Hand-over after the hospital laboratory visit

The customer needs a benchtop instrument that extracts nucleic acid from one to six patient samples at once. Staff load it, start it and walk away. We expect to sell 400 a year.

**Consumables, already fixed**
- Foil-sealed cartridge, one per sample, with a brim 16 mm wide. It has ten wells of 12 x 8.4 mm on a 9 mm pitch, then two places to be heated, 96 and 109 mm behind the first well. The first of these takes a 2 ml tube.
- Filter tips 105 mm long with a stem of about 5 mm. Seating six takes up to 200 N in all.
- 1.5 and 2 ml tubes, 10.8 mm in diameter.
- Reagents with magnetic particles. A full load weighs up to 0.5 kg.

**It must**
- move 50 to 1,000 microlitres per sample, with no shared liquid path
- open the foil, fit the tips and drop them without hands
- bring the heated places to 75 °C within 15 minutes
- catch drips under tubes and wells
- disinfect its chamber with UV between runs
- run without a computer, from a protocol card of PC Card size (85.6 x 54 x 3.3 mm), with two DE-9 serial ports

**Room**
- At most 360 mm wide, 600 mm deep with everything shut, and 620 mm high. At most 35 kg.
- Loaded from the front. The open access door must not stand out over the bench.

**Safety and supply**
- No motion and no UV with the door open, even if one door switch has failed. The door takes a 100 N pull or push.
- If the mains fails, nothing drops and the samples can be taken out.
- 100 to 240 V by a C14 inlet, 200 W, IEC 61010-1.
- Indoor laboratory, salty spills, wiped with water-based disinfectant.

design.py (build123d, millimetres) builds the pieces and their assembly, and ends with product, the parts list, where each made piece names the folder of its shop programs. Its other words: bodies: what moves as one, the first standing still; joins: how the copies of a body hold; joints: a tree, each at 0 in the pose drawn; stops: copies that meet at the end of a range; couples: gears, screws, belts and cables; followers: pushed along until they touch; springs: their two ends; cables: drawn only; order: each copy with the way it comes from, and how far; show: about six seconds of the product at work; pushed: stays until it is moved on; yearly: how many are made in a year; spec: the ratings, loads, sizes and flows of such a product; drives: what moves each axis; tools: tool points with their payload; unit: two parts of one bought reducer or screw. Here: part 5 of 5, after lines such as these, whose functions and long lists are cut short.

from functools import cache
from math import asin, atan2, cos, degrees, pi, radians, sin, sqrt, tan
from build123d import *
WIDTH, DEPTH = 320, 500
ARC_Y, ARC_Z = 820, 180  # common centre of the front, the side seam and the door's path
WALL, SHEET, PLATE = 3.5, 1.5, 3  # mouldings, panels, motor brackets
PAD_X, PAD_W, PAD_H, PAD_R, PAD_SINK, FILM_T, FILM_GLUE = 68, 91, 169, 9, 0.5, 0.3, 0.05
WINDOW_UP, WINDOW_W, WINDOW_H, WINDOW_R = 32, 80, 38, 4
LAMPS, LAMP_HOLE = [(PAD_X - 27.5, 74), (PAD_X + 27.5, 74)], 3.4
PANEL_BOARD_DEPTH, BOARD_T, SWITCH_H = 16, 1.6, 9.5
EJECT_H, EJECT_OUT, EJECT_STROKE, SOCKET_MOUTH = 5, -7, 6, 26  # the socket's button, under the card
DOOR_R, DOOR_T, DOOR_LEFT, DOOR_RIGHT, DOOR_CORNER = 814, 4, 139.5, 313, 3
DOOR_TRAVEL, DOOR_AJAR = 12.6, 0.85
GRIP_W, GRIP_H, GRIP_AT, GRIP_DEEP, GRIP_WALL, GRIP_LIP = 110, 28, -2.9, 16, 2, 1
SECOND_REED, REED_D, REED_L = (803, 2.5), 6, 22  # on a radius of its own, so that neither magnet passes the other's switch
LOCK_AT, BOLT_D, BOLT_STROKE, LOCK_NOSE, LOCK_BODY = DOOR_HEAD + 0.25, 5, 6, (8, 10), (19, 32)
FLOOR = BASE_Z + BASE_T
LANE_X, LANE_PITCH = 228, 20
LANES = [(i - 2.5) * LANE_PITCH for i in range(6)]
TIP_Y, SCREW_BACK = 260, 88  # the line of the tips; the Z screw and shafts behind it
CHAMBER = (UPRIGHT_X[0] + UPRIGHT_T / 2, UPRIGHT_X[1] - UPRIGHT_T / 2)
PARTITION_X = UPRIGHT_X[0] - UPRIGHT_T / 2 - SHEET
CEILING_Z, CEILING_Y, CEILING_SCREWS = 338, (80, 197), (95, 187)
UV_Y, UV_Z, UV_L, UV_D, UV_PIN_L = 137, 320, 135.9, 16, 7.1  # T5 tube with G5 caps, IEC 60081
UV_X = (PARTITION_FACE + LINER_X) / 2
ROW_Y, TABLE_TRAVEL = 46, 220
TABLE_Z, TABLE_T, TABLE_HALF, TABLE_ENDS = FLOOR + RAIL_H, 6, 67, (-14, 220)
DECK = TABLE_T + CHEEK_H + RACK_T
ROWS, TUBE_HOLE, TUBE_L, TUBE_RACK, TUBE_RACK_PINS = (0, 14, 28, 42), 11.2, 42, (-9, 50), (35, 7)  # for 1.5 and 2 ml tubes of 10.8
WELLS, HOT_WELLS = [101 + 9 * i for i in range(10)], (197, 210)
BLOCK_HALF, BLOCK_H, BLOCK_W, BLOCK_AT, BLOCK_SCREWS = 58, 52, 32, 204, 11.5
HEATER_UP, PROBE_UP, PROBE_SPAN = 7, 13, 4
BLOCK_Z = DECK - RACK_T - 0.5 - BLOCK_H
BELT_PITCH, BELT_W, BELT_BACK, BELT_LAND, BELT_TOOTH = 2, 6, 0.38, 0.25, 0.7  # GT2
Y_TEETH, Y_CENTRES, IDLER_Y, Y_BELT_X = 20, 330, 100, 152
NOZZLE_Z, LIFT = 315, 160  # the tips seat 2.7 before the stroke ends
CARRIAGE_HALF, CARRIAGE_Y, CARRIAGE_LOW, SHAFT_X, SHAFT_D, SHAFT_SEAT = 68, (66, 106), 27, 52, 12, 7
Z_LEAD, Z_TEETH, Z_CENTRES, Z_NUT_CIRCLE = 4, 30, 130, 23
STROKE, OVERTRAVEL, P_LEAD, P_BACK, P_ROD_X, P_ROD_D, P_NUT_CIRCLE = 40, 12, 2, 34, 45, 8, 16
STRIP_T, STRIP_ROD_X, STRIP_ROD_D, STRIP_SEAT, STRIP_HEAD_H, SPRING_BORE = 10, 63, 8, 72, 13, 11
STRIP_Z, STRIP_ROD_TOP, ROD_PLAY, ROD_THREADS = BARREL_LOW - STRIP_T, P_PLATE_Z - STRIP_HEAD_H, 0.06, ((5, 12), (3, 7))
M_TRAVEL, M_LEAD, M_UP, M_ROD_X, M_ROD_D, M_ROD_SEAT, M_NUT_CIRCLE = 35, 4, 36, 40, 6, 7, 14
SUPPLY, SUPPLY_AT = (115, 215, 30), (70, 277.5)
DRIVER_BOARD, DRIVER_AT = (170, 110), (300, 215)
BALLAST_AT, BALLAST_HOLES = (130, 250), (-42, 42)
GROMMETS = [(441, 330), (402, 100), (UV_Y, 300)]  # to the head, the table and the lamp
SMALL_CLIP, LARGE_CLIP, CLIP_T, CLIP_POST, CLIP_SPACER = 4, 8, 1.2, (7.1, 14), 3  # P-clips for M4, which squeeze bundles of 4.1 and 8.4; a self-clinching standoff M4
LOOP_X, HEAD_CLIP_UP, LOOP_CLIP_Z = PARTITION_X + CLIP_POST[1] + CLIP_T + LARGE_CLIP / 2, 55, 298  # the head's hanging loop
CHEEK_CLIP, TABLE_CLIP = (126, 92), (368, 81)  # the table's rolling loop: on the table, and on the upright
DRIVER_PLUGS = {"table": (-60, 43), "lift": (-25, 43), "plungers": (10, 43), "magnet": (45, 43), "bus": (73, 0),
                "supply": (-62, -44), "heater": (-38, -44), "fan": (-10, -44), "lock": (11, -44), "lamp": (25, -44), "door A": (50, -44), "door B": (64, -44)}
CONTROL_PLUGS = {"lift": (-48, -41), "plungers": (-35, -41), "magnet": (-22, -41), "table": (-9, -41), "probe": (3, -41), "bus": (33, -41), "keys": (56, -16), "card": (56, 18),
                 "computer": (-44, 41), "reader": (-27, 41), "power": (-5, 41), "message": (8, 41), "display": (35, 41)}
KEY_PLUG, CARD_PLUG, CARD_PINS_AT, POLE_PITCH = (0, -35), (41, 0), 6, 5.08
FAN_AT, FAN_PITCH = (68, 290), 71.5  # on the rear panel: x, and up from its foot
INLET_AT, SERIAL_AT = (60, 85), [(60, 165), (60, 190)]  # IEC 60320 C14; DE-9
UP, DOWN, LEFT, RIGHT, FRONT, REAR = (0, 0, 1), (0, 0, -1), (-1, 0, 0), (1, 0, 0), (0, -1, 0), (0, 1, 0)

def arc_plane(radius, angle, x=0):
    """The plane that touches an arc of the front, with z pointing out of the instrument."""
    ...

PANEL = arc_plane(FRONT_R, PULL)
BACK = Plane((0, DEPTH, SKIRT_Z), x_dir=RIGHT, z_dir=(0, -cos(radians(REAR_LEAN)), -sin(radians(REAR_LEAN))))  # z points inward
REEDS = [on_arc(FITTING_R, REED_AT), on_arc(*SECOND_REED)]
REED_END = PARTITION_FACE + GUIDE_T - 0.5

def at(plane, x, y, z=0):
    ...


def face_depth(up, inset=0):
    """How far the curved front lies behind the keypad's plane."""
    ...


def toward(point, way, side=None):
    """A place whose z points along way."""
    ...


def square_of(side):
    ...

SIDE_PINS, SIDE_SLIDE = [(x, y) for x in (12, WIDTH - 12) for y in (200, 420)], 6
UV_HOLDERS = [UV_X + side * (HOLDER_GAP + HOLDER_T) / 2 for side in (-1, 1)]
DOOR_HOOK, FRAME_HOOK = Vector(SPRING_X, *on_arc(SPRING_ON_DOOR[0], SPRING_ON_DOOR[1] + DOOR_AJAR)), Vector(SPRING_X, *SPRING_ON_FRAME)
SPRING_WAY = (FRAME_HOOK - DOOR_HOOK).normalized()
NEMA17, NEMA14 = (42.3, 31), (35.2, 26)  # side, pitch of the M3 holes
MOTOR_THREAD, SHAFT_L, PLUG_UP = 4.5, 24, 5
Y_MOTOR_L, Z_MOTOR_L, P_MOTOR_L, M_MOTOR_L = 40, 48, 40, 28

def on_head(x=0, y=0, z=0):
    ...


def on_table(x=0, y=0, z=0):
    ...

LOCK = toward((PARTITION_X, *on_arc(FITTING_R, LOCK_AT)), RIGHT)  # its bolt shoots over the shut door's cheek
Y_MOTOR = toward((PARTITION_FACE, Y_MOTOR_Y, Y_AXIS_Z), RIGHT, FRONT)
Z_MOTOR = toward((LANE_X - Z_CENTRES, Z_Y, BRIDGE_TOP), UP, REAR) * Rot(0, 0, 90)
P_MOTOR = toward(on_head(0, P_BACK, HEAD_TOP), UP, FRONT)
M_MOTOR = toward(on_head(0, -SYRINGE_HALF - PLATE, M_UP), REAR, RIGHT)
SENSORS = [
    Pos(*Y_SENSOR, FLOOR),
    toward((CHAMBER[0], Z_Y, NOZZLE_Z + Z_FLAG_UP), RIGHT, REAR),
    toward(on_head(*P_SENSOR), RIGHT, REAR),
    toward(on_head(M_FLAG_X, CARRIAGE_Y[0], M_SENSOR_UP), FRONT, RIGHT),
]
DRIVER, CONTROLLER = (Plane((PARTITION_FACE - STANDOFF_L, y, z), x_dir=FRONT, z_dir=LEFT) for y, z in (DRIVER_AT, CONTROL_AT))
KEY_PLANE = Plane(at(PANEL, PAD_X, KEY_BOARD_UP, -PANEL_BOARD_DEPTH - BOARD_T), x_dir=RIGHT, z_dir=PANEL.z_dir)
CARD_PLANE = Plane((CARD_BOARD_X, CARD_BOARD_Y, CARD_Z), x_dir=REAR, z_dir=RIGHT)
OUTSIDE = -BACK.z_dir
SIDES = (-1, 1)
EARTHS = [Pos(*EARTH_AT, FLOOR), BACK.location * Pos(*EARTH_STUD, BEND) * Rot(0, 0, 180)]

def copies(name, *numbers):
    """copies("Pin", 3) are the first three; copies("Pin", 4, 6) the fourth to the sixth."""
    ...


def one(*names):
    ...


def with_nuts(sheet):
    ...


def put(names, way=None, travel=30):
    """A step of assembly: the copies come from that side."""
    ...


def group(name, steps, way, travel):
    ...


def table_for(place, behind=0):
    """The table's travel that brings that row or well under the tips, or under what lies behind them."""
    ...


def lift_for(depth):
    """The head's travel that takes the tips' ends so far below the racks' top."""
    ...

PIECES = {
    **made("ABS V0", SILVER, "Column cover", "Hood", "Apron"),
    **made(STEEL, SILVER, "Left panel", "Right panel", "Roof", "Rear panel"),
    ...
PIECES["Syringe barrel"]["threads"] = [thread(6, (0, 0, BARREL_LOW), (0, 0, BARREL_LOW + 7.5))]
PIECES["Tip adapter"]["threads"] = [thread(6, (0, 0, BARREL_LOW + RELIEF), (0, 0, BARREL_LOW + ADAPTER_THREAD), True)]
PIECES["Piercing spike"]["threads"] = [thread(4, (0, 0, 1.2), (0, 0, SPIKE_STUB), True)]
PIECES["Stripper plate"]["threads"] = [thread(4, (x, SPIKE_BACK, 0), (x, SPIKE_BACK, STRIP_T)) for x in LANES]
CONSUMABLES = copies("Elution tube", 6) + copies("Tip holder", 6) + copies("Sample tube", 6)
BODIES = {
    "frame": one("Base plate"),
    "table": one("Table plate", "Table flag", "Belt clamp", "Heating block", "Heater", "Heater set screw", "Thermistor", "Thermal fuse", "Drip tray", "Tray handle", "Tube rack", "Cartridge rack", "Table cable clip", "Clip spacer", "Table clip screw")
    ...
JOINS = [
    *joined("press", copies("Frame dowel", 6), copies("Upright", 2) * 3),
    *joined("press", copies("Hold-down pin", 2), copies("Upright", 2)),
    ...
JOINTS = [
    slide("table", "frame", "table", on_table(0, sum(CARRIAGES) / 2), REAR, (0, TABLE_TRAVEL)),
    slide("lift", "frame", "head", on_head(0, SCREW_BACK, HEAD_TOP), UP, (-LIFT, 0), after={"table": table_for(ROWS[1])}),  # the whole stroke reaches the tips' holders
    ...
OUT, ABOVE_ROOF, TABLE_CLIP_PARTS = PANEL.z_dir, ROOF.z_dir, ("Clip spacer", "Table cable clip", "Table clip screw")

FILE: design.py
TABLE_STEPS = [
    put("Table plate-1"), put(["Table flag-1", *copies("Table pin", 5, 6), *copies("Carriage pin", 2)], UP),
    *group("heating block", [put("Heating block-1"), put("Heater-1", LEFT, 120), put("Heater set screw-1", DOWN), put(one("Thermistor", "Thermal fuse"), LEFT),
                             put(copies("Heat spacer", 2), LEFT), put(copies("Heat spacer", 3, 4), RIGHT), put("Table cheek-1", LEFT), put("Table cheek-2", RIGHT),
                             put(copies("Block screw", 2), LEFT), put(copies("Block screw", 3, 4), RIGHT), put(copies("Rack pin", 6), UP), put(copies("Table pin", 4), DOWN)], UP, 30),
    put(copies("Cheek screw", 6), DOWN), *[put(f"{name}-1", LEFT) for name in TABLE_CLIP_PARTS],
]
HEAD_STEPS = [
    put("Syringe block-1"), put(copies("Head pin", 2), UP), put(copies("Syringe barrel", 6), UP, 85), put(copies("Plunger seal", 6), UP), put(copies("Tip adapter", 6), DOWN), put(copies("Adapter O-ring", 6), DOWN, 10),
    put(copies("Magnet guide rod", 2), REAR),
    *group("magnet motor", [put(one("Magnet motor", "Magnet lead screw")), put("Magnet motor plate-1", REAR, 85), put(copies("Magnet motor screw", 4), REAR)], FRONT, 85),
    put(copies("Magnet plate screw", 2), FRONT),
    *group("magnet slider", [put("Magnet slider-1"), put(copies("Magnet bush", 2), FRONT), put("Magnet flag-1", UP), put("Magnet stop screw, thread lock-1", REAR), put("Magnet nut-1", FRONT), put(copies("Magnet nut screw", 2), FRONT),
                             put("Magnet bar-1", FRONT), put(copies("Magnet bar screw", 4), FRONT), put(copies("Magnet", 6), FRONT)], REAR, 45),
    *group("carriage", [put("Head carriage-1"), put(copies("Head pin", 3, 4), UP), put(copies("Ball bush", 2), UP, 75), put(copies("Bush spacer", 2), UP, 45), put(copies("Ball bush", 3, 4), UP, 40), put("Lift nut-1", UP), put(copies("Lift nut screw", 4), UP),
                        put("Head flag-1", LEFT), put("Home sensor-4", FRONT), put(copies("Sensor screw", 7, 8), FRONT)], REAR, 30),
    *group("head plate", [put("Head plate-1"), put(one("Plunger motor", "Plunger lead screw"), DOWN, 95), put(copies("Plunger motor screw", 4), UP), put(copies("Plunger guide rod", 2), UP), put(copies("Guide rod screw, thread lock", 2), DOWN)], UP, 60),
    put(copies("Head plate screw", 7), UP), put(copies("Stripper spring", 2), UP, 45), put(copies("Stripper rod", 2), UP, 110), put(copies("Spring cap", 2), UP), put(copies("Push screw", 2), UP),
    *group("stripper", [put("Stripper plate-1"), put(copies("Piercing spike", 6), DOWN)], DOWN, 80),
    put(copies("Stripper screw, thread lock", 2), DOWN),
    *group("plunger sensor", [*with_nuts("Sensor bracket"), put("Home sensor-3", RIGHT), put(copies("Sensor screw", 5, 6), RIGHT)], UP, 30),
    put(copies("Sensor bracket screw", 2), UP),
    *group("plunger plate", [put("Plunger plate-1"), put(copies("Plunger bush", 2), UP), put(one("Plunger vane", "Plunger nut"), UP), put(copies("Vane screw", 2) + copies("Plunger nut screw", 4), UP)], UP, 75),
    put(copies("Plunger", 6), UP, 100), put("Plunger retainer-1", FRONT), put(copies("Retainer screw", 3), UP), put(copies("Plunger O-ring", 6), UP, 10),
    put(copies("Stop washer", 2), UP), put(copies("Stop screw, thread lock", 2), UP),
]
ORDER = [
    put("Base plate-1"), put(copies("Base pin", 6), UP),
    *group("left upright", [put("Upright-1"), put("Hold-down pin-1", LEFT), put("Home sensor-2", RIGHT), put(copies("Sensor screw", 3, 4), RIGHT), *[put(f"{name}-2", RIGHT) for name in TABLE_CLIP_PARTS]], UP, 30),
    put(["Upright-2", "Power supply-1"], UP),
    put(copies("Frame dowel", 2) + copies("Upright screw", 4) + copies("Supply screw", 4) + copies("Foot", 4), DOWN), put(copies("Foot screw", 4), DOWN),  # the only work from below
    put(["Table rail-1", *copies("Rail carriage", 2)], UP), put(["Table rail-2", *copies("Rail carriage", 3, 4)], UP), put(copies("Rail screw", 14), UP),
    put(copies("Table buffer", 2) + ["Home sensor-1"], UP), put(copies("Buffer screw", 2) + copies("Sensor screw", 2), UP),
    *group("table motor", [put("Table motor bracket-1"), put(one("Table motor", "Table motor shaft"), LEFT), put(copies("Table motor screw", 4), RIGHT), put("Table pulley-1", RIGHT), put("Pulley set screw, thread lock-1", FRONT)], UP, 30),
    *group("lower bridge", [put("Lower bridge-1"), put(one("Foot bearing inner ring", "Foot bearing outer ring"), UP), put(copies("Lift shaft", 2), UP), put(copies("Shaft screw", 2), DOWN), put(copies("Stop collar", 2), UP, 280)], REAR, 80),
    put(copies("Lower bridge screw", 2) + ["Frame dowel-5"], LEFT), put(copies("Lower bridge screw", 3, 4) + ["Frame dowel-6"], RIGHT),
    *group("partition", [*with_nuts("Partition"), put(copies("Board standoff", 10), RIGHT), put("Clip standoff-1", LEFT), put(copies("Grommet", 3), LEFT, 10), put("Head cable clip-2", RIGHT), put("Head clip screw-2", RIGHT),
                         put("Door guide-1", RIGHT), put(copies("Door guide screw", 3), RIGHT), put(one("Door catch", "Door catch ball", "Door lock", "Door lock bolt") + copies("Door switch", 2), LEFT),
                         put(copies("Setting nut", 3), LEFT), put(["Setting nut-4", "Spring screw nut-1"], RIGHT), put("Frame spring screw-1", RIGHT, 45), put("Lamp ballast-1", LEFT), put(copies("Ballast screw", 2), LEFT)], UP, 420),
    put(copies("Partition screw", 6), LEFT), put(copies("Flange screw", 3), UP),
    put("Idler bracket-1", UP, 50), put(copies("Bracket screw", 4), UP),
    put("Idler spacer-1", RIGHT), put(one("Idler hub", "Idler wheel"), RIGHT), put("Idler screw-1", RIGHT, 40), put("Idler nut-1", LEFT),
    {"group": "table", "steps": TABLE_STEPS}, {"put": ["@table"], "path": [(0, 0, 40), (0, -280, 0)]}, put(copies("Carriage screw", 16), UP),
    {"put": ["Table belt-1"], "in_place": "wound"}, put("Belt clamp-1", UP, 5), put(copies("Clamp screw", 2), UP),
    *group("shelf", with_nuts("Cable shelf"), FRONT, 300), put(copies("Shelf screw", 2), LEFT),
    *group("head", HEAD_STEPS, UP, 200), put("Lift screw-1", UP, 300), put(copies("Stop collar", 3, 4), UP),
    put("Top bridge-1", UP, 50), put(copies("Top bridge screw", 4) + copies("Frame dowel", 3, 4), UP, 40),
    put("Seat shim-1", UP, 45), put(one("Top bearing inner ring", "Top bearing outer ring"), UP, 45), put(["Top bearing inner ring-2", "Top bearing outer ring-2"], UP, 40), put("Bearing shim-1", UP), put("Bearing nut, thread lock-1", UP),
    put("Head cable clip-1", REAR), put("Head clip screw-1", REAR),
    *group("lift motor", [put("Lift motor plate-1"), put(one("Lift motor", "Lift motor shaft"), DOWN), put(copies("Lift motor screw", 4), UP), put("Lift pulley-1", UP), put("Pulley set screw, thread lock-3", LEFT)], UP, 110),
    put(copies("Motor plate screw", 6), UP), put("Screw pulley-1", UP), put("Pulley set screw, thread lock-2", RIGHT), {"put": ["Lift belt-1"], "in_place": "wound"},
    *group("lamp", [*with_nuts("Lamp reflector"), put(copies("Lamp holder", 2), DOWN), put(copies("Lamp holder screw", 4), UP),
                    {**put("UV lamp-1", DOWN), "turn": {"at": (UV_X, UV_Y, UV_Z), "axis": RIGHT, "angle": 90}}], RIGHT, 200),
    put(copies("Reflector screw", 2), LEFT), *group("liner", with_nuts("Liner"), FRONT, 300), put(copies("Flange screw", 4, 5), UP), put(copies("Liner screw", 2) + copies("Reflector screw", 3, 4) + ["Hold-down pin-2"], RIGHT),
    put(one("Mains guard", "Toothed lock washer"), UP), put(copies("Flange screw", 6, 7) + ["Earth tag-1"], UP), put("Earth screw-1", UP),
    put(one("Driver board", "Controller board"), LEFT), put(copies("Board screw", 10), LEFT),
    *group("card reader", [put("Card bracket-1"), put(copies("Card standoff", 4), LEFT), put("Column standoff-1", RIGHT), put("Card board-1", RIGHT), put(one("Card socket", "Eject button"), RIGHT), put(copies("Card board screw", 4), RIGHT)], UP, 30),
    put(copies("Flange screw", 8, 9), UP),
    {"group": "tray", "steps": [put("Drip tray-1"), put("Tray handle-1", UP)]}, {"put": ["@tray"], "path": [(0, 0, 7), (0, -300, 0)]},
    *group("apron", [put("Apron-1"), put(copies("Apron bracket", 2), REAR), put(copies("Apron screw", 4), REAR), put("Door bumper-1", UP)], FRONT, 170), put(copies("Apron foot screw", 2), UP),
    {"group": "cartridges", "steps": [put("Cartridge rack-1"), put(copies("Cartridge rack foot", 4), DOWN, 10), put(copies("Reagent cartridge", 6), REAR, 130)]}, {"put": ["@cartridges"], "path": [(0, 0, 40), (0, -280, 0)]},
    {"group": "tubes", "steps": [put("Tube rack-1"), put(copies("Tube rack leg", 4), DOWN), put(copies("Rack screw, thread lock", 4), UP), put(copies("Tube rack knob", 2), UP), put(copies("Rack screw, thread lock", 5, 6), DOWN)]},
    {"put": ["@tubes"], "path": [(0, 0, 70), (0, -150, 0)]}, put(CONSUMABLES, UP, 110), put(copies("Heated tube", 6), UP, 50), {"put": copies("Filter tip", 6), "path": [(0, 0, -20), (0, -300, 0)]},
    {"group": "door", "steps": [put("Door cheek-1"), put("Door strike-1", LEFT), put(copies("Door pin", 2) + copies("Door magnet", 2) + ["Spring screw nut-2", "Door sill-1"], RIGHT), put("Door spring screw-1", RIGHT),
                                put("Door pane-1", FRONT), put("Door wing-1", RIGHT), put("Door runner-1", LEFT), put("Door grip-1", arc_plane(DOOR_R, GRIP_AT + DOOR_AJAR).z_dir)]},

    {"put": ["@door"], "path": [(5.5, 0, 0), (0, -200, 0)]}, {"put": ["Door keeper-2"], "path": [(0, 20, 0), (0, 0, 80), (30, 0, 0), (0, -16, 0), (0, 0, 380)]},
    {"put": ["Door keeper-1"], "path": [(30, 0, 0), (0, -8, 0), (0, 0, 280)]}, put(copies("Keeper screw", 4), LEFT),
    {**put("Wing guide-1", RIGHT), "turn": {"at": (LANE_X, ARC_Y, ARC_Z), "axis": LEFT, "angle": 17}}, put(copies("Wing guide screw", 3), RIGHT),
    {"put": ["Door spring-1"], "path": [tuple(Vector(RIGHT).cross(SPRING_WAY) * 8), (30, 0, 0), tuple(SPRING_WAY * 400)]},
    put("Hood-1", OUT, 220), put(copies("Hood screw", 2), LEFT), put("Hood set screw-1", RIGHT), put(copies("Cover screw", 3, 4), -OUT),
    {"group": "column", "steps": [put("Column cover-1"), put(one("Key mat", "Display window"), OUT), put("Keypad-1", OUT), put(copies("Indicator lamp", 2), -OUT), put(one("Display", "Keypad board"), -OUT), put(copies("Panel screw", 8), -OUT)]},
    {"put": ["@column"], "path": [(-1.5, 0, 0), tuple(OUT * 260)]}, put(copies("Cover screw", 2), -OUT), put("Column side screw-1", LEFT),
    put("Protocol card-1", FRONT, 100), *group("card flap", [put("Card bezel-1"), put("Flap magnet-1", FRONT), *group("flap", [put("Card flap-1"), put("Flap magnet-2", REAR)], FRONT, 30), put("Flap pin-1", LEFT)], FRONT, 20),
    *group("rear panel", [*with_nuts("Rear panel"), put("Earth stud-1", OUTSIDE), *[put(copy, BACK.z_dir) for copy in ("Toothed lock washer-2", "Earth tag-2", "Earth nut-1")],
                          put(one("Fan frame", "Fan rotor"), BACK.z_dir), put(one("Mains inlet") + copies("Serial socket", 2), OUTSIDE, 40),
                          put(copies("Fan screw", 4) + copies("Inlet screw", 2) + copies("Socket screwlock", 4), OUTSIDE), put(copies("Socket nut", 4), BACK.z_dir)], REAR, 60),
    put(copies("Flange screw", 10, 11), UP), *group("roof", [*with_nuts("Roof"), put("Roof plug-1", ABOVE_ROOF, 10)], ABOVE_ROOF, 30), put(copies("Toothed panel washer", 2), ABOVE_ROOF), put(copies("Rear screw", 2), ABOVE_ROOF),
    *[{"put": [f"{name} panel-1"], "path": [(0, SIDE_SLIDE, 0), (40 * side, 0, 0)]} for name, side in zip(("Left", "Right"), SIDES)], put(copies("Roof screw", 4), ABOVE_ROOF),
    put(copies("Toothed panel washer", 3, 6), OUTSIDE), put(copies("Rear screw", 3, 6), OUTSIDE),
]


def cable(d, finish, *legs):
    """Straight runs with rounded corners. A name says which body carries the corners after it, and a number their least radius; SAME keeps a coordinate."""
    body, radius, corners = "frame", 0, []
    for leg in legs:
        if isinstance(leg, str):
            body = leg
        elif isinstance(leg, int):
            radius = leg
        else:
            corners.append((body, Vector(*[tuple(corners[-1][1])[k] if c is SAME else c for k, c in enumerate(leg)]), max(radius, 3.3 * d, 10)))
    runs = [b - a for (_, a, _), (_, b, _) in zip(corners, corners[1:])]
    wants = [0, *[radius * tan(radians(a.get_angle(b)) / 2) for (_, _, radius), a, b in zip(corners[1:], runs, runs[1:])], 0]
    through = [(*corners[0][:2], runs[0])]
    for k, (body, corner, _) in enumerate(corners[1:-1], 1):
        reach = min(wants[k], *[max(run.length / 2, run.length - other) - 0.1 for run, other in ((runs[k - 1], wants[k - 1]), (runs[k], wants[k + 1]))])
        through += [(body, corner - runs[k - 1].normalized() * reach, runs[k - 1])] + [(body, corner + runs[k].normalized() * reach, runs[k])] * (reach > 0.01)
    through.append((*corners[-1][:2], runs[-1]))
    return {"d": d, "finish": f"{finish} plastic", "through": [[body, tuple(point), tuple(way.normalized())] for body, point, way in through]}


def spot(place, *point):
    return tuple((place * Pos(*point)).position)


def to_plug(board, plugs, name, x, shift=0, above=0):
    """Along the bay to a plug of the driver or the controller, and into it."""
    _, y, z = end = at(board, plugs[name][0] + shift, plugs[name][1], BOARD_T + above)
    return [(x, y, SAME), (SAME, SAME, z), end]


def at_plug(board, plugs, name, x, shift=0, above=0):
    """Straight to a plug, and into it."""
    _, y, z = end = at(board, plugs[name][0] + shift, plugs[name][1], BOARD_T + above)
    return [(x, y, z), end]


def motor_plug(place, frame, length):
    return spot(place, 0, -frame[0] / 2 - 4, PLUG_UP - length)


def terminal(k):
    return SUPPLY_AT[0] + 9.5 * (k - 4), SUPPLY_AT[1] + SUPPLY[1] / 2 - 9, FLOOR + 14


def head_run(k):
    """x and z at which a cable of the head's bundle runs past the carriage."""
    return LOOP_X + HEAD_BUNDLE[k][0], NOZZLE_Z + HEAD_CLIP_UP + 21 + HEAD_BUNDLE[k][1]


def head_loop(k, bay_x):
    """Past the carriage, down through its clip into a hanging loop that ends 19 above the racks, and by the second clip and the upper grommet into the bay."""
    (y, z), (dx, step) = GROMMETS[0], HEAD_BUNDLE[k]
    return [(SAME, TIP_Y + CARRIAGE_Y[1] + CLIP_T + LARGE_CLIP / 2 + step, SAME), (SAME, SAME, NOZZLE_Z + HEAD_CLIP_UP - 10), "frame", HEAD_LOOP_R, (SAME, SAME, HEAD_LOOP_Z + step),
            (SAME, y - step, SAME), 0, (SAME, SAME, z + dx), (bay_x, SAME, SAME)]


def table_loop(start, k, bay_x):
    """One of the table's four cores: through the clip on the cheek, round the loop that rolls in the shelf, and by the second clip and the lower grommet into the bay."""
    (dx, step), (y, z) = TABLE_BUNDLE[k], on_table(0, *CHEEK_CLIP)[1:]
    radius, x = (z - TABLE_CLIP[1]) // 2, (CHAMBER[0] + LANE_X - TABLE_HALF) / 2 + dx
    return [start, (x, SAME, SAME), (SAME, y + 25, z + step), int(radius), (SAME, y - 10 - radius - step, SAME), (SAME, SAME, TABLE_CLIP[1] - step), 0,
            "frame", (SAME, TABLE_CLIP[0] + 10, SAME), (SAME, GROMMETS[1][0] + 2 * dx, GROMMETS[1][1] - 2 * step), (bay_x, SAME, SAME)]


SAME, TERMINAL_H = None, 10
WIRE, CORE, PAIR = 1.4, 1.7, (("red", -1.25), ("black", 1.25))  # a core of 0.5 mm2; two wires to a plug of 2.5 pitch
HEAD_BUNDLE, TABLE_BUNDLE = ((2, 0), (-2, 0), (0, 2.5), (0, -2.5)), square_of(1.6)  # places in the clips
HEAD_LOOP_Z, HEAD_LOOP_R = 255, 34
DRIVES, CONTROLS = (DRIVER, DRIVER_PLUGS), (CONTROLLER, CONTROL_PLUGS)
INLET = toward(at(BACK, *INLET_AT, SHEET), OUTSIDE, LEFT)
HEATER_END, PROBE_END, FUSE_END = (Vector(on_table(-BLOCK_HALF, BLOCK_AT + y, BLOCK_Z + z)) for y, z in ((0, HEATER_UP), (-PROBE_SPAN, PROBE_UP), (PROBE_SPAN, PROBE_UP)))
EARTH_ENDS = [[spot(place, 0, y, 4.6) for y in (14.5, 10.5)] for place in EARTHS]

# Rails
#   mains, 100-240 V AC, 3 A: inlet with switch and fuses of 3.15 A -> supply
#   earth: inlet -> its own stud on the rear panel -> its own screw in the base -> supply; toothed washers bond roof and sides to the rear panel
#   24 V, 8.8 A, limited by the supply: -> driver board (10 A fuse) -> motors 4 A; fuse 3.15 A -> heater 2.5 A; fuse 0.5 A -> lamp ballast 0.25 A; fuse 0.5 A -> fan 0.1 A and door lock 0.13 A
#   5 V, 1 A: converter on the driver board -> bus cable -> controller, display, keypad, card board and sensors
# Loads and inputs
#   table, lift, plunger and magnet motors: one A4988 module each, 1.2 A a phase (magnet 0.8 A), four cores of 0.34 mm2
#   heater: low-side switch on the driver board, with the thermal fuse in its feed; thermistor: controller's analogue input and ground, by two cores of its own
#   lamp ballast: on the driver board, behind an inrush resistor and three switches in series: door A in its feed, door B and the controller's in its return; fan: 24 V on the driver board
#   door switches A and B: driver board, 5 V and 0.5 mA each; either alone cuts the lamp and disables all four motor drivers; the controller reads both, and starts nothing while they disagree
#   door lock: low-side switch on the driver board, on for as long as the motors or the lamp are; without power the door is free
#   four home sensors: controller, three cores each; keys, with the stop key: keypad board -> controller, which disables the drivers
#   display, two indicator lamps, card board and two serial sockets: controller
CABLES = [
    *[cable(2.4, colour, spot(INLET, x, -15.5, -32), spot(INLET, x, -15.5, -70), (*terminal(k)[:2], 88), terminal(k)) for colour, x, k in (("brown", 7, 0), ("blue", -7, 1))],
    cable(2.4, "green", spot(INLET, 0, -11.5, -32), spot(INLET, 0, -11.5, -45), spot(EARTHS[1], 0, 10.5, 43), EARTH_ENDS[1][1]),
    cable(2.4, "green", EARTH_ENDS[1][0], spot(EARTHS[1], 0, 14.5, 24), (*EARTH_ENDS[0][0][:2], 62), EARTH_ENDS[0][0]),
    cable(2.4, "green", EARTH_ENDS[0][1], (SAME, SAME, 74), (*terminal(2)[:2], SAME), terminal(2)),
    *[cable(2.4, colour, terminal(k), *at_plug(*DRIVES, "supply", terminal(k)[0], side * POLE_PITCH / 2, TERMINAL_H)) for colour, k, side in (("red", 8, -1), ("black", 5, 1))],
    cable(5, "grey", *reversed(at_plug(*DRIVES, "bus", 92)), *at_plug(*CONTROLS, "bus", 92)),
    cable(4, "black", motor_plug(Y_MOTOR, NEMA17, Y_MOTOR_L), (SAME, SAME, 286), *to_plug(*DRIVES, "table", SAME)),
    cable(4, "black", motor_plug(Z_MOTOR, NEMA17, Z_MOTOR_L), (SAME, 390, SAME), (SAME, SAME, 294), *to_plug(*DRIVES, "lift", LANE_X - Z_CENTRES)),
    cable(4, "black", "head", motor_plug(P_MOTOR, NEMA17, P_MOTOR_L), (192, SAME, SAME), (head_run(0)[0], SAME, head_run(0)[1]), *head_loop(0, 88), *to_plug(*DRIVES, "plungers", 88)),
    cable(4, "black", "head", motor_plug(M_MOTOR, NEMA14, M_MOTOR_L), (SAME, SAME, head_run(1)[1]), (head_run(1)[0], SAME, SAME), *head_loop(1, 83), *to_plug(*DRIVES, "magnet", 83)),
    cable(3, "grey", "head", spot(SENSORS[2], 4, 3.15, 1.7), (SAME, SAME, 468), (head_run(2)[0], 306, SAME), (SAME, SAME, head_run(2)[1]), *head_loop(2, 104), *to_plug(*CONTROLS, "plungers", 104)),
    cable(3, "grey", "head", spot(SENSORS[3], -12.5, 0, 1.7), (180, SAME, SAME), (SAME, 318, head_run(3)[1]), (head_run(3)[0], SAME, SAME), *head_loop(3, 93), *to_plug(*CONTROLS, "magnet", 93)),
    cable(3, "grey", spot(SENSORS[1], 4, 3.15, 1.7), (SAME, SAME, 419), (SAME, GROMMETS[0][0] - 0.5, SAME), (SAME, SAME, GROMMETS[0][1] + 5.6), (109, SAME, SAME), *to_plug(*CONTROLS, "lift", 109)),
    cable(3, "grey", spot(SENSORS[0], 4, 3.15, 1.7), (SAME, 463, SAME), (86, SAME, SAME), (SAME, 432, 120), (SAME, SAME, 318), *to_plug(*CONTROLS, "table", 86)),
    cable(CORE, "red", "table", *table_loop(FUSE_END + (0, -1, -0.7), 2, 108), (SAME, SAME, 140), *to_plug(*DRIVES, "heater", 108, -POLE_PITCH / 2, TERMINAL_H)),
    cable(CORE, "red", "table", FUSE_END + (0, 1, 0.6), (159, SAME, SAME), HEATER_END + (-11, 1.3, -1), HEATER_END + (0, 1.3, -1)),
    cable(CORE, "black", "table", *table_loop(HEATER_END - (0, 1.3, 0), 0, 104), (SAME, SAME, 135), *to_plug(*DRIVES, "heater", 104, POLE_PITCH / 2, TERMINAL_H)),
    *[cable(CORE, colour, "table", *table_loop(PROBE_END + (0, 0.7 * s, 0), k, 74 + s), (SAME, SAME, 310 + s), *to_plug(*CONTROLS, "probe", 74 + s, s)) for colour, k, (_, s) in zip(("white", "blue"), (3, 1), PAIR)],
    *[cable(WIRE, colour, at(BACK, FAN_AT[0] + 12 + s, FAN_AT[1] - 40, 20), (SAME, SAME, DRIVER_AT[1] + DRIVER_PLUGS["fan"][1]), *at_plug(*DRIVES, "fan", FAN_AT[0] + 12 + s, -s)) for colour, s in PAIR],
    *[cable(WIRE, "grey", (REED_END - REED_L, y - s, z), (x - s, SAME, SAME), *at_plug(*DRIVES, name, x - s, s)) for (y, z), name, x in zip(REEDS, ("door A", "door B"), (105, 111)) for _, s in PAIR],
    *[cable(WIRE, colour, spot(LOCK, 0, s, -LOCK_BODY[1]), (80 - s, SAME, SAME), *at_plug(*DRIVES, "lock", 80 - s, s)) for colour, s in PAIR],
    *[cable(WIRE, colour, (PARTITION_X - 11 - s, BALLAST_AT[0] + 36, BALLAST_AT[1] + 12), (SAME, 186, SAME), (97 - s, SAME, 171), *at_plug(*DRIVES, "lamp", 97 - s, s)) for colour, s in PAIR],
    *[cable(WIRE, "white", (PARTITION_X - 14, UV_Y - 3.5 + s, BALLAST_AT[1] + 17), (SAME, SAME, GROMMETS[2][1]), (UV_HOLDERS[0], SAME, SAME), (SAME, SAME, UV_Z - 9)) for _, s in PAIR],
    *[cable(WIRE, "white", (PARTITION_X - 14, UV_Y + 3.5 + s, BALLAST_AT[1] + 17), (SAME, SAME, GROMMETS[2][1]), (158 - s, SAME, SAME), (SAME, UV_Y + 28 + s, SAME), (SAME, SAME, CEILING_Z - 4),
            (UV_HOLDERS[1] + s, SAME, SAME), (SAME, UV_Y + 10, SAME)) for _, s in PAIR],
    cable(4, "grey", at(KEY_PLANE, *KEY_PLUG), at(KEY_PLANE, *KEY_PLUG, -40), *at_plug(*CONTROLS, "keys", PAD_X)),
    cable(4, "grey", at(PANEL, PAD_X, WINDOW_UP - 23.5, -PANEL_BOARD_DEPTH - 9), at(PANEL, PAD_X, WINDOW_UP - 23.5, -55), *at_plug(*CONTROLS, "display", PAD_X)),
    *[cable(WIRE, colour, at(PANEL, x + s, up, -face_depth(up, WALL) - 5.2), at(PANEL, x + s, up, -45), *to_plug(*CONTROLS, name, x + s, s))
      for (x, up), name in zip(LAMPS, ("power", "message")) for colour, s in PAIR],
    cable(4, "grey", at(CARD_PLANE, *CARD_PLUG, BOARD_T), (55, SAME, SAME), (SAME, SAME, 300), *to_plug(*CONTROLS, "card", 55)),
    *[cable(3, "grey", at(BACK, *p, 10.5), at(BACK, *p, 62 - 14 * k), (SAME, SAME, 372 + 8 * k), *to_plug(*CONTROLS, name, p[0])) for k, (p, name) in enumerate(zip(SERIAL_AT, ("reader", "computer")))],
]
product = {
    "name": "Six-channel benchtop nucleic acid extraction robot",
    "yearly": 400,
    "pieces": PIECES,
    "bodies": BODIES,
    "joins": JOINS,
    "joints": JOINTS,
    "stops": [
        {"joint": "table", "at": 0, "between": ["Rail carriage-3", "Table buffer-1"]},
        {"joint": "table", "at": TABLE_TRAVEL, "between": ["Rail carriage-4", "Table buffer-2"]},
        {"joint": "lift", "at": 0, "between": ["Head plate-1", "Stop collar-3"]},
        {"joint": "lift", "at": -LIFT, "between": ["Head carriage-1", "Stop collar-1"]},
        {"joint": "plungers", "at": STROKE, "between": ["Plunger bush-1", "Stop washer-1"]},
        {"joint": "plungers", "at": -OVERTRAVEL, "between": ["Plunger bush-1", "Head plate-1"]},
        {"joint": "stripper", "at": 0, "between": ["Stripper plate-1", "Syringe barrel-1"]},
        {"joint": "magnet", "at": 0, "between": ["Magnet slider-1", "Head carriage-1"]},
        {"joint": "magnet", "at": M_TRAVEL, "between": ["Magnet stop screw, thread lock-1", "Syringe block-1"]},
        {"joint": "ejector", "at": EJECT_STROKE, "between": ["Eject button-1", "Card socket-1"]},
        {"joint": "door", "at": -DOOR_AJAR, "between": ["Door pin-1", "Door guide-1"]},
        {"joint": "door", "at": DOOR_TRAVEL - DOOR_AJAR, "between": ["Door pin-2", "Door guide-1"]},
    ],
    "couples": [
        {"follows": "table rotor", "drive": "table", "ratio": 360 / (Y_TEETH * BELT_PITCH), "between": ["Table pulley-1", "Belt clamp-1"], "belt": "Table belt-1"},
        {"follows": "idler", "drive": "table rotor", "between": ["Idler wheel-1", "Table pulley-1"], "belt": "Table belt-1"},
        {"follows": "lift screw", "drive": "lift", "ratio": -360 / Z_LEAD, "between": ["Lift screw-1", "Lift nut-1"], "unit": True},
        {"follows": "lift rotor", "drive": "lift screw", "between": ["Lift pulley-1", "Screw pulley-1"], "belt": "Lift belt-1"},
        {"follows": "plunger rotor", "drive": "plungers", "ratio": -360 / P_LEAD, "between": ["Plunger lead screw-1", "Plunger nut-1"], "unit": True},
        {"follows": "magnet rotor", "drive": "magnet", "ratio": -360 / M_LEAD, "between": ["Magnet lead screw-1", "Magnet nut-1"], "unit": True},
    ],
    "followers": [{"joint": "stripper", "between": ["Push screw-1", "Plunger plate-1"], "toward": 1},
                  {"joint": "catch ball", "between": ["Door catch ball-1", "Door strike-1"], "toward": 1},  # the plunger's own spring pushes it
                  *[{"joint": f"tip {k}", "between": [f"Filter tip-{k}", "Stripper plate-1"], "pushed": True} for k in range(1, 7)]],
    "springs": [
        *[{"copy": f"Stripper spring-{k + 1}", "from": ["head", on_head(side * STRIP_ROD_X, 0, STRIP_SEAT)], "to": ["stripper", on_head(side * STRIP_ROD_X, 0, STRIP_ROD_TOP)]} for k, side in enumerate(SIDES)],
        {"copy": "Door spring-1", "from": ["door", tuple(DOOR_HOOK + SPRING_WAY * 1.5)], "to": ["frame", tuple(FRAME_HOOK - SPRING_WAY * 1.5)]},
    ],
    "drives": [
        {"joint": "table", "by": one("Table motor", "Table motor shaft"), "rated": 22, "peak": 26, "speed": 100},
        {"joint": "lift", "by": one("Lift motor", "Lift motor shaft"), "rated": 120, "peak": 200, "speed": 60},  # without power the head's weight turns back with 6 N mm against a detent of 22
        {"joint": "plungers", "by": one("Plunger motor", "Plunger lead screw"), "rated": 150, "peak": 190, "speed": 25},
        {"joint": "magnet", "by": one("Magnet motor", "Magnet lead screw"), "rated": 30, "peak": 50, "speed": 40},
        {"joint": "lock bolt", "by": one("Door lock", "Door lock bolt"), "rated": 1, "peak": 1.5, "speed": 100},
    ],
    "tools": [{"on": "Tip adapter-3", "at": on_head(LANES[2]), "payload_kg": 0.02}, {"on": "Cartridge rack-1", "at": on_table(0, WELLS[4], DECK), "payload_kg": 0.5}],
    "cables": CABLES,
    "order": ORDER,
    "show": [
        {"move": {"door": DOOR_TRAVEL - DOOR_AJAR}, "seconds": 0.7},
        {"move": {"table": table_for(ROWS[3])}, "seconds": 0.8},
        {"move": {"lift": lift_for(36)}, "seconds": 0.6},
        {"move": {"plungers": 14}, "seconds": 0.4},
        {"move": {"lift": -40}, "seconds": 0.4},
        {"move": {"table": table_for(WELLS[0])}, "seconds": 0.5},
        {"move": {"lift": lift_for(29)}, "seconds": 0.4},
        {"move": {"plungers": 0}, "seconds": 0.4},
        {"move": {"plungers": 35, "magnet": M_TRAVEL}, "seconds": 0.7},
        {"move": {"plungers": 0}, "seconds": 0.6},
        {"move": {"lift": 0, "magnet": 0}, "seconds": 0.6},
        {"move": {"table": 0, "door": -DOOR_AJAR}, "seconds": 0.7},
        {"move": {"lock bolt": BOLT_STROKE}, "seconds": 0.2},
    ],
    "spec": {"size": [WIDTH, DEPTH, 570], "grams": 30000, "volts": 230, "watts": 200, "hot": {"Heater-1": 95},
             "loads": [{"on": "Tube rack-1", "newtons": 200, "way": DOWN, "at": on_table(0, ROWS[1], DECK)}, {"joint": "door", "newtons": 100}]},  # seating six tips; a hand on the door
}
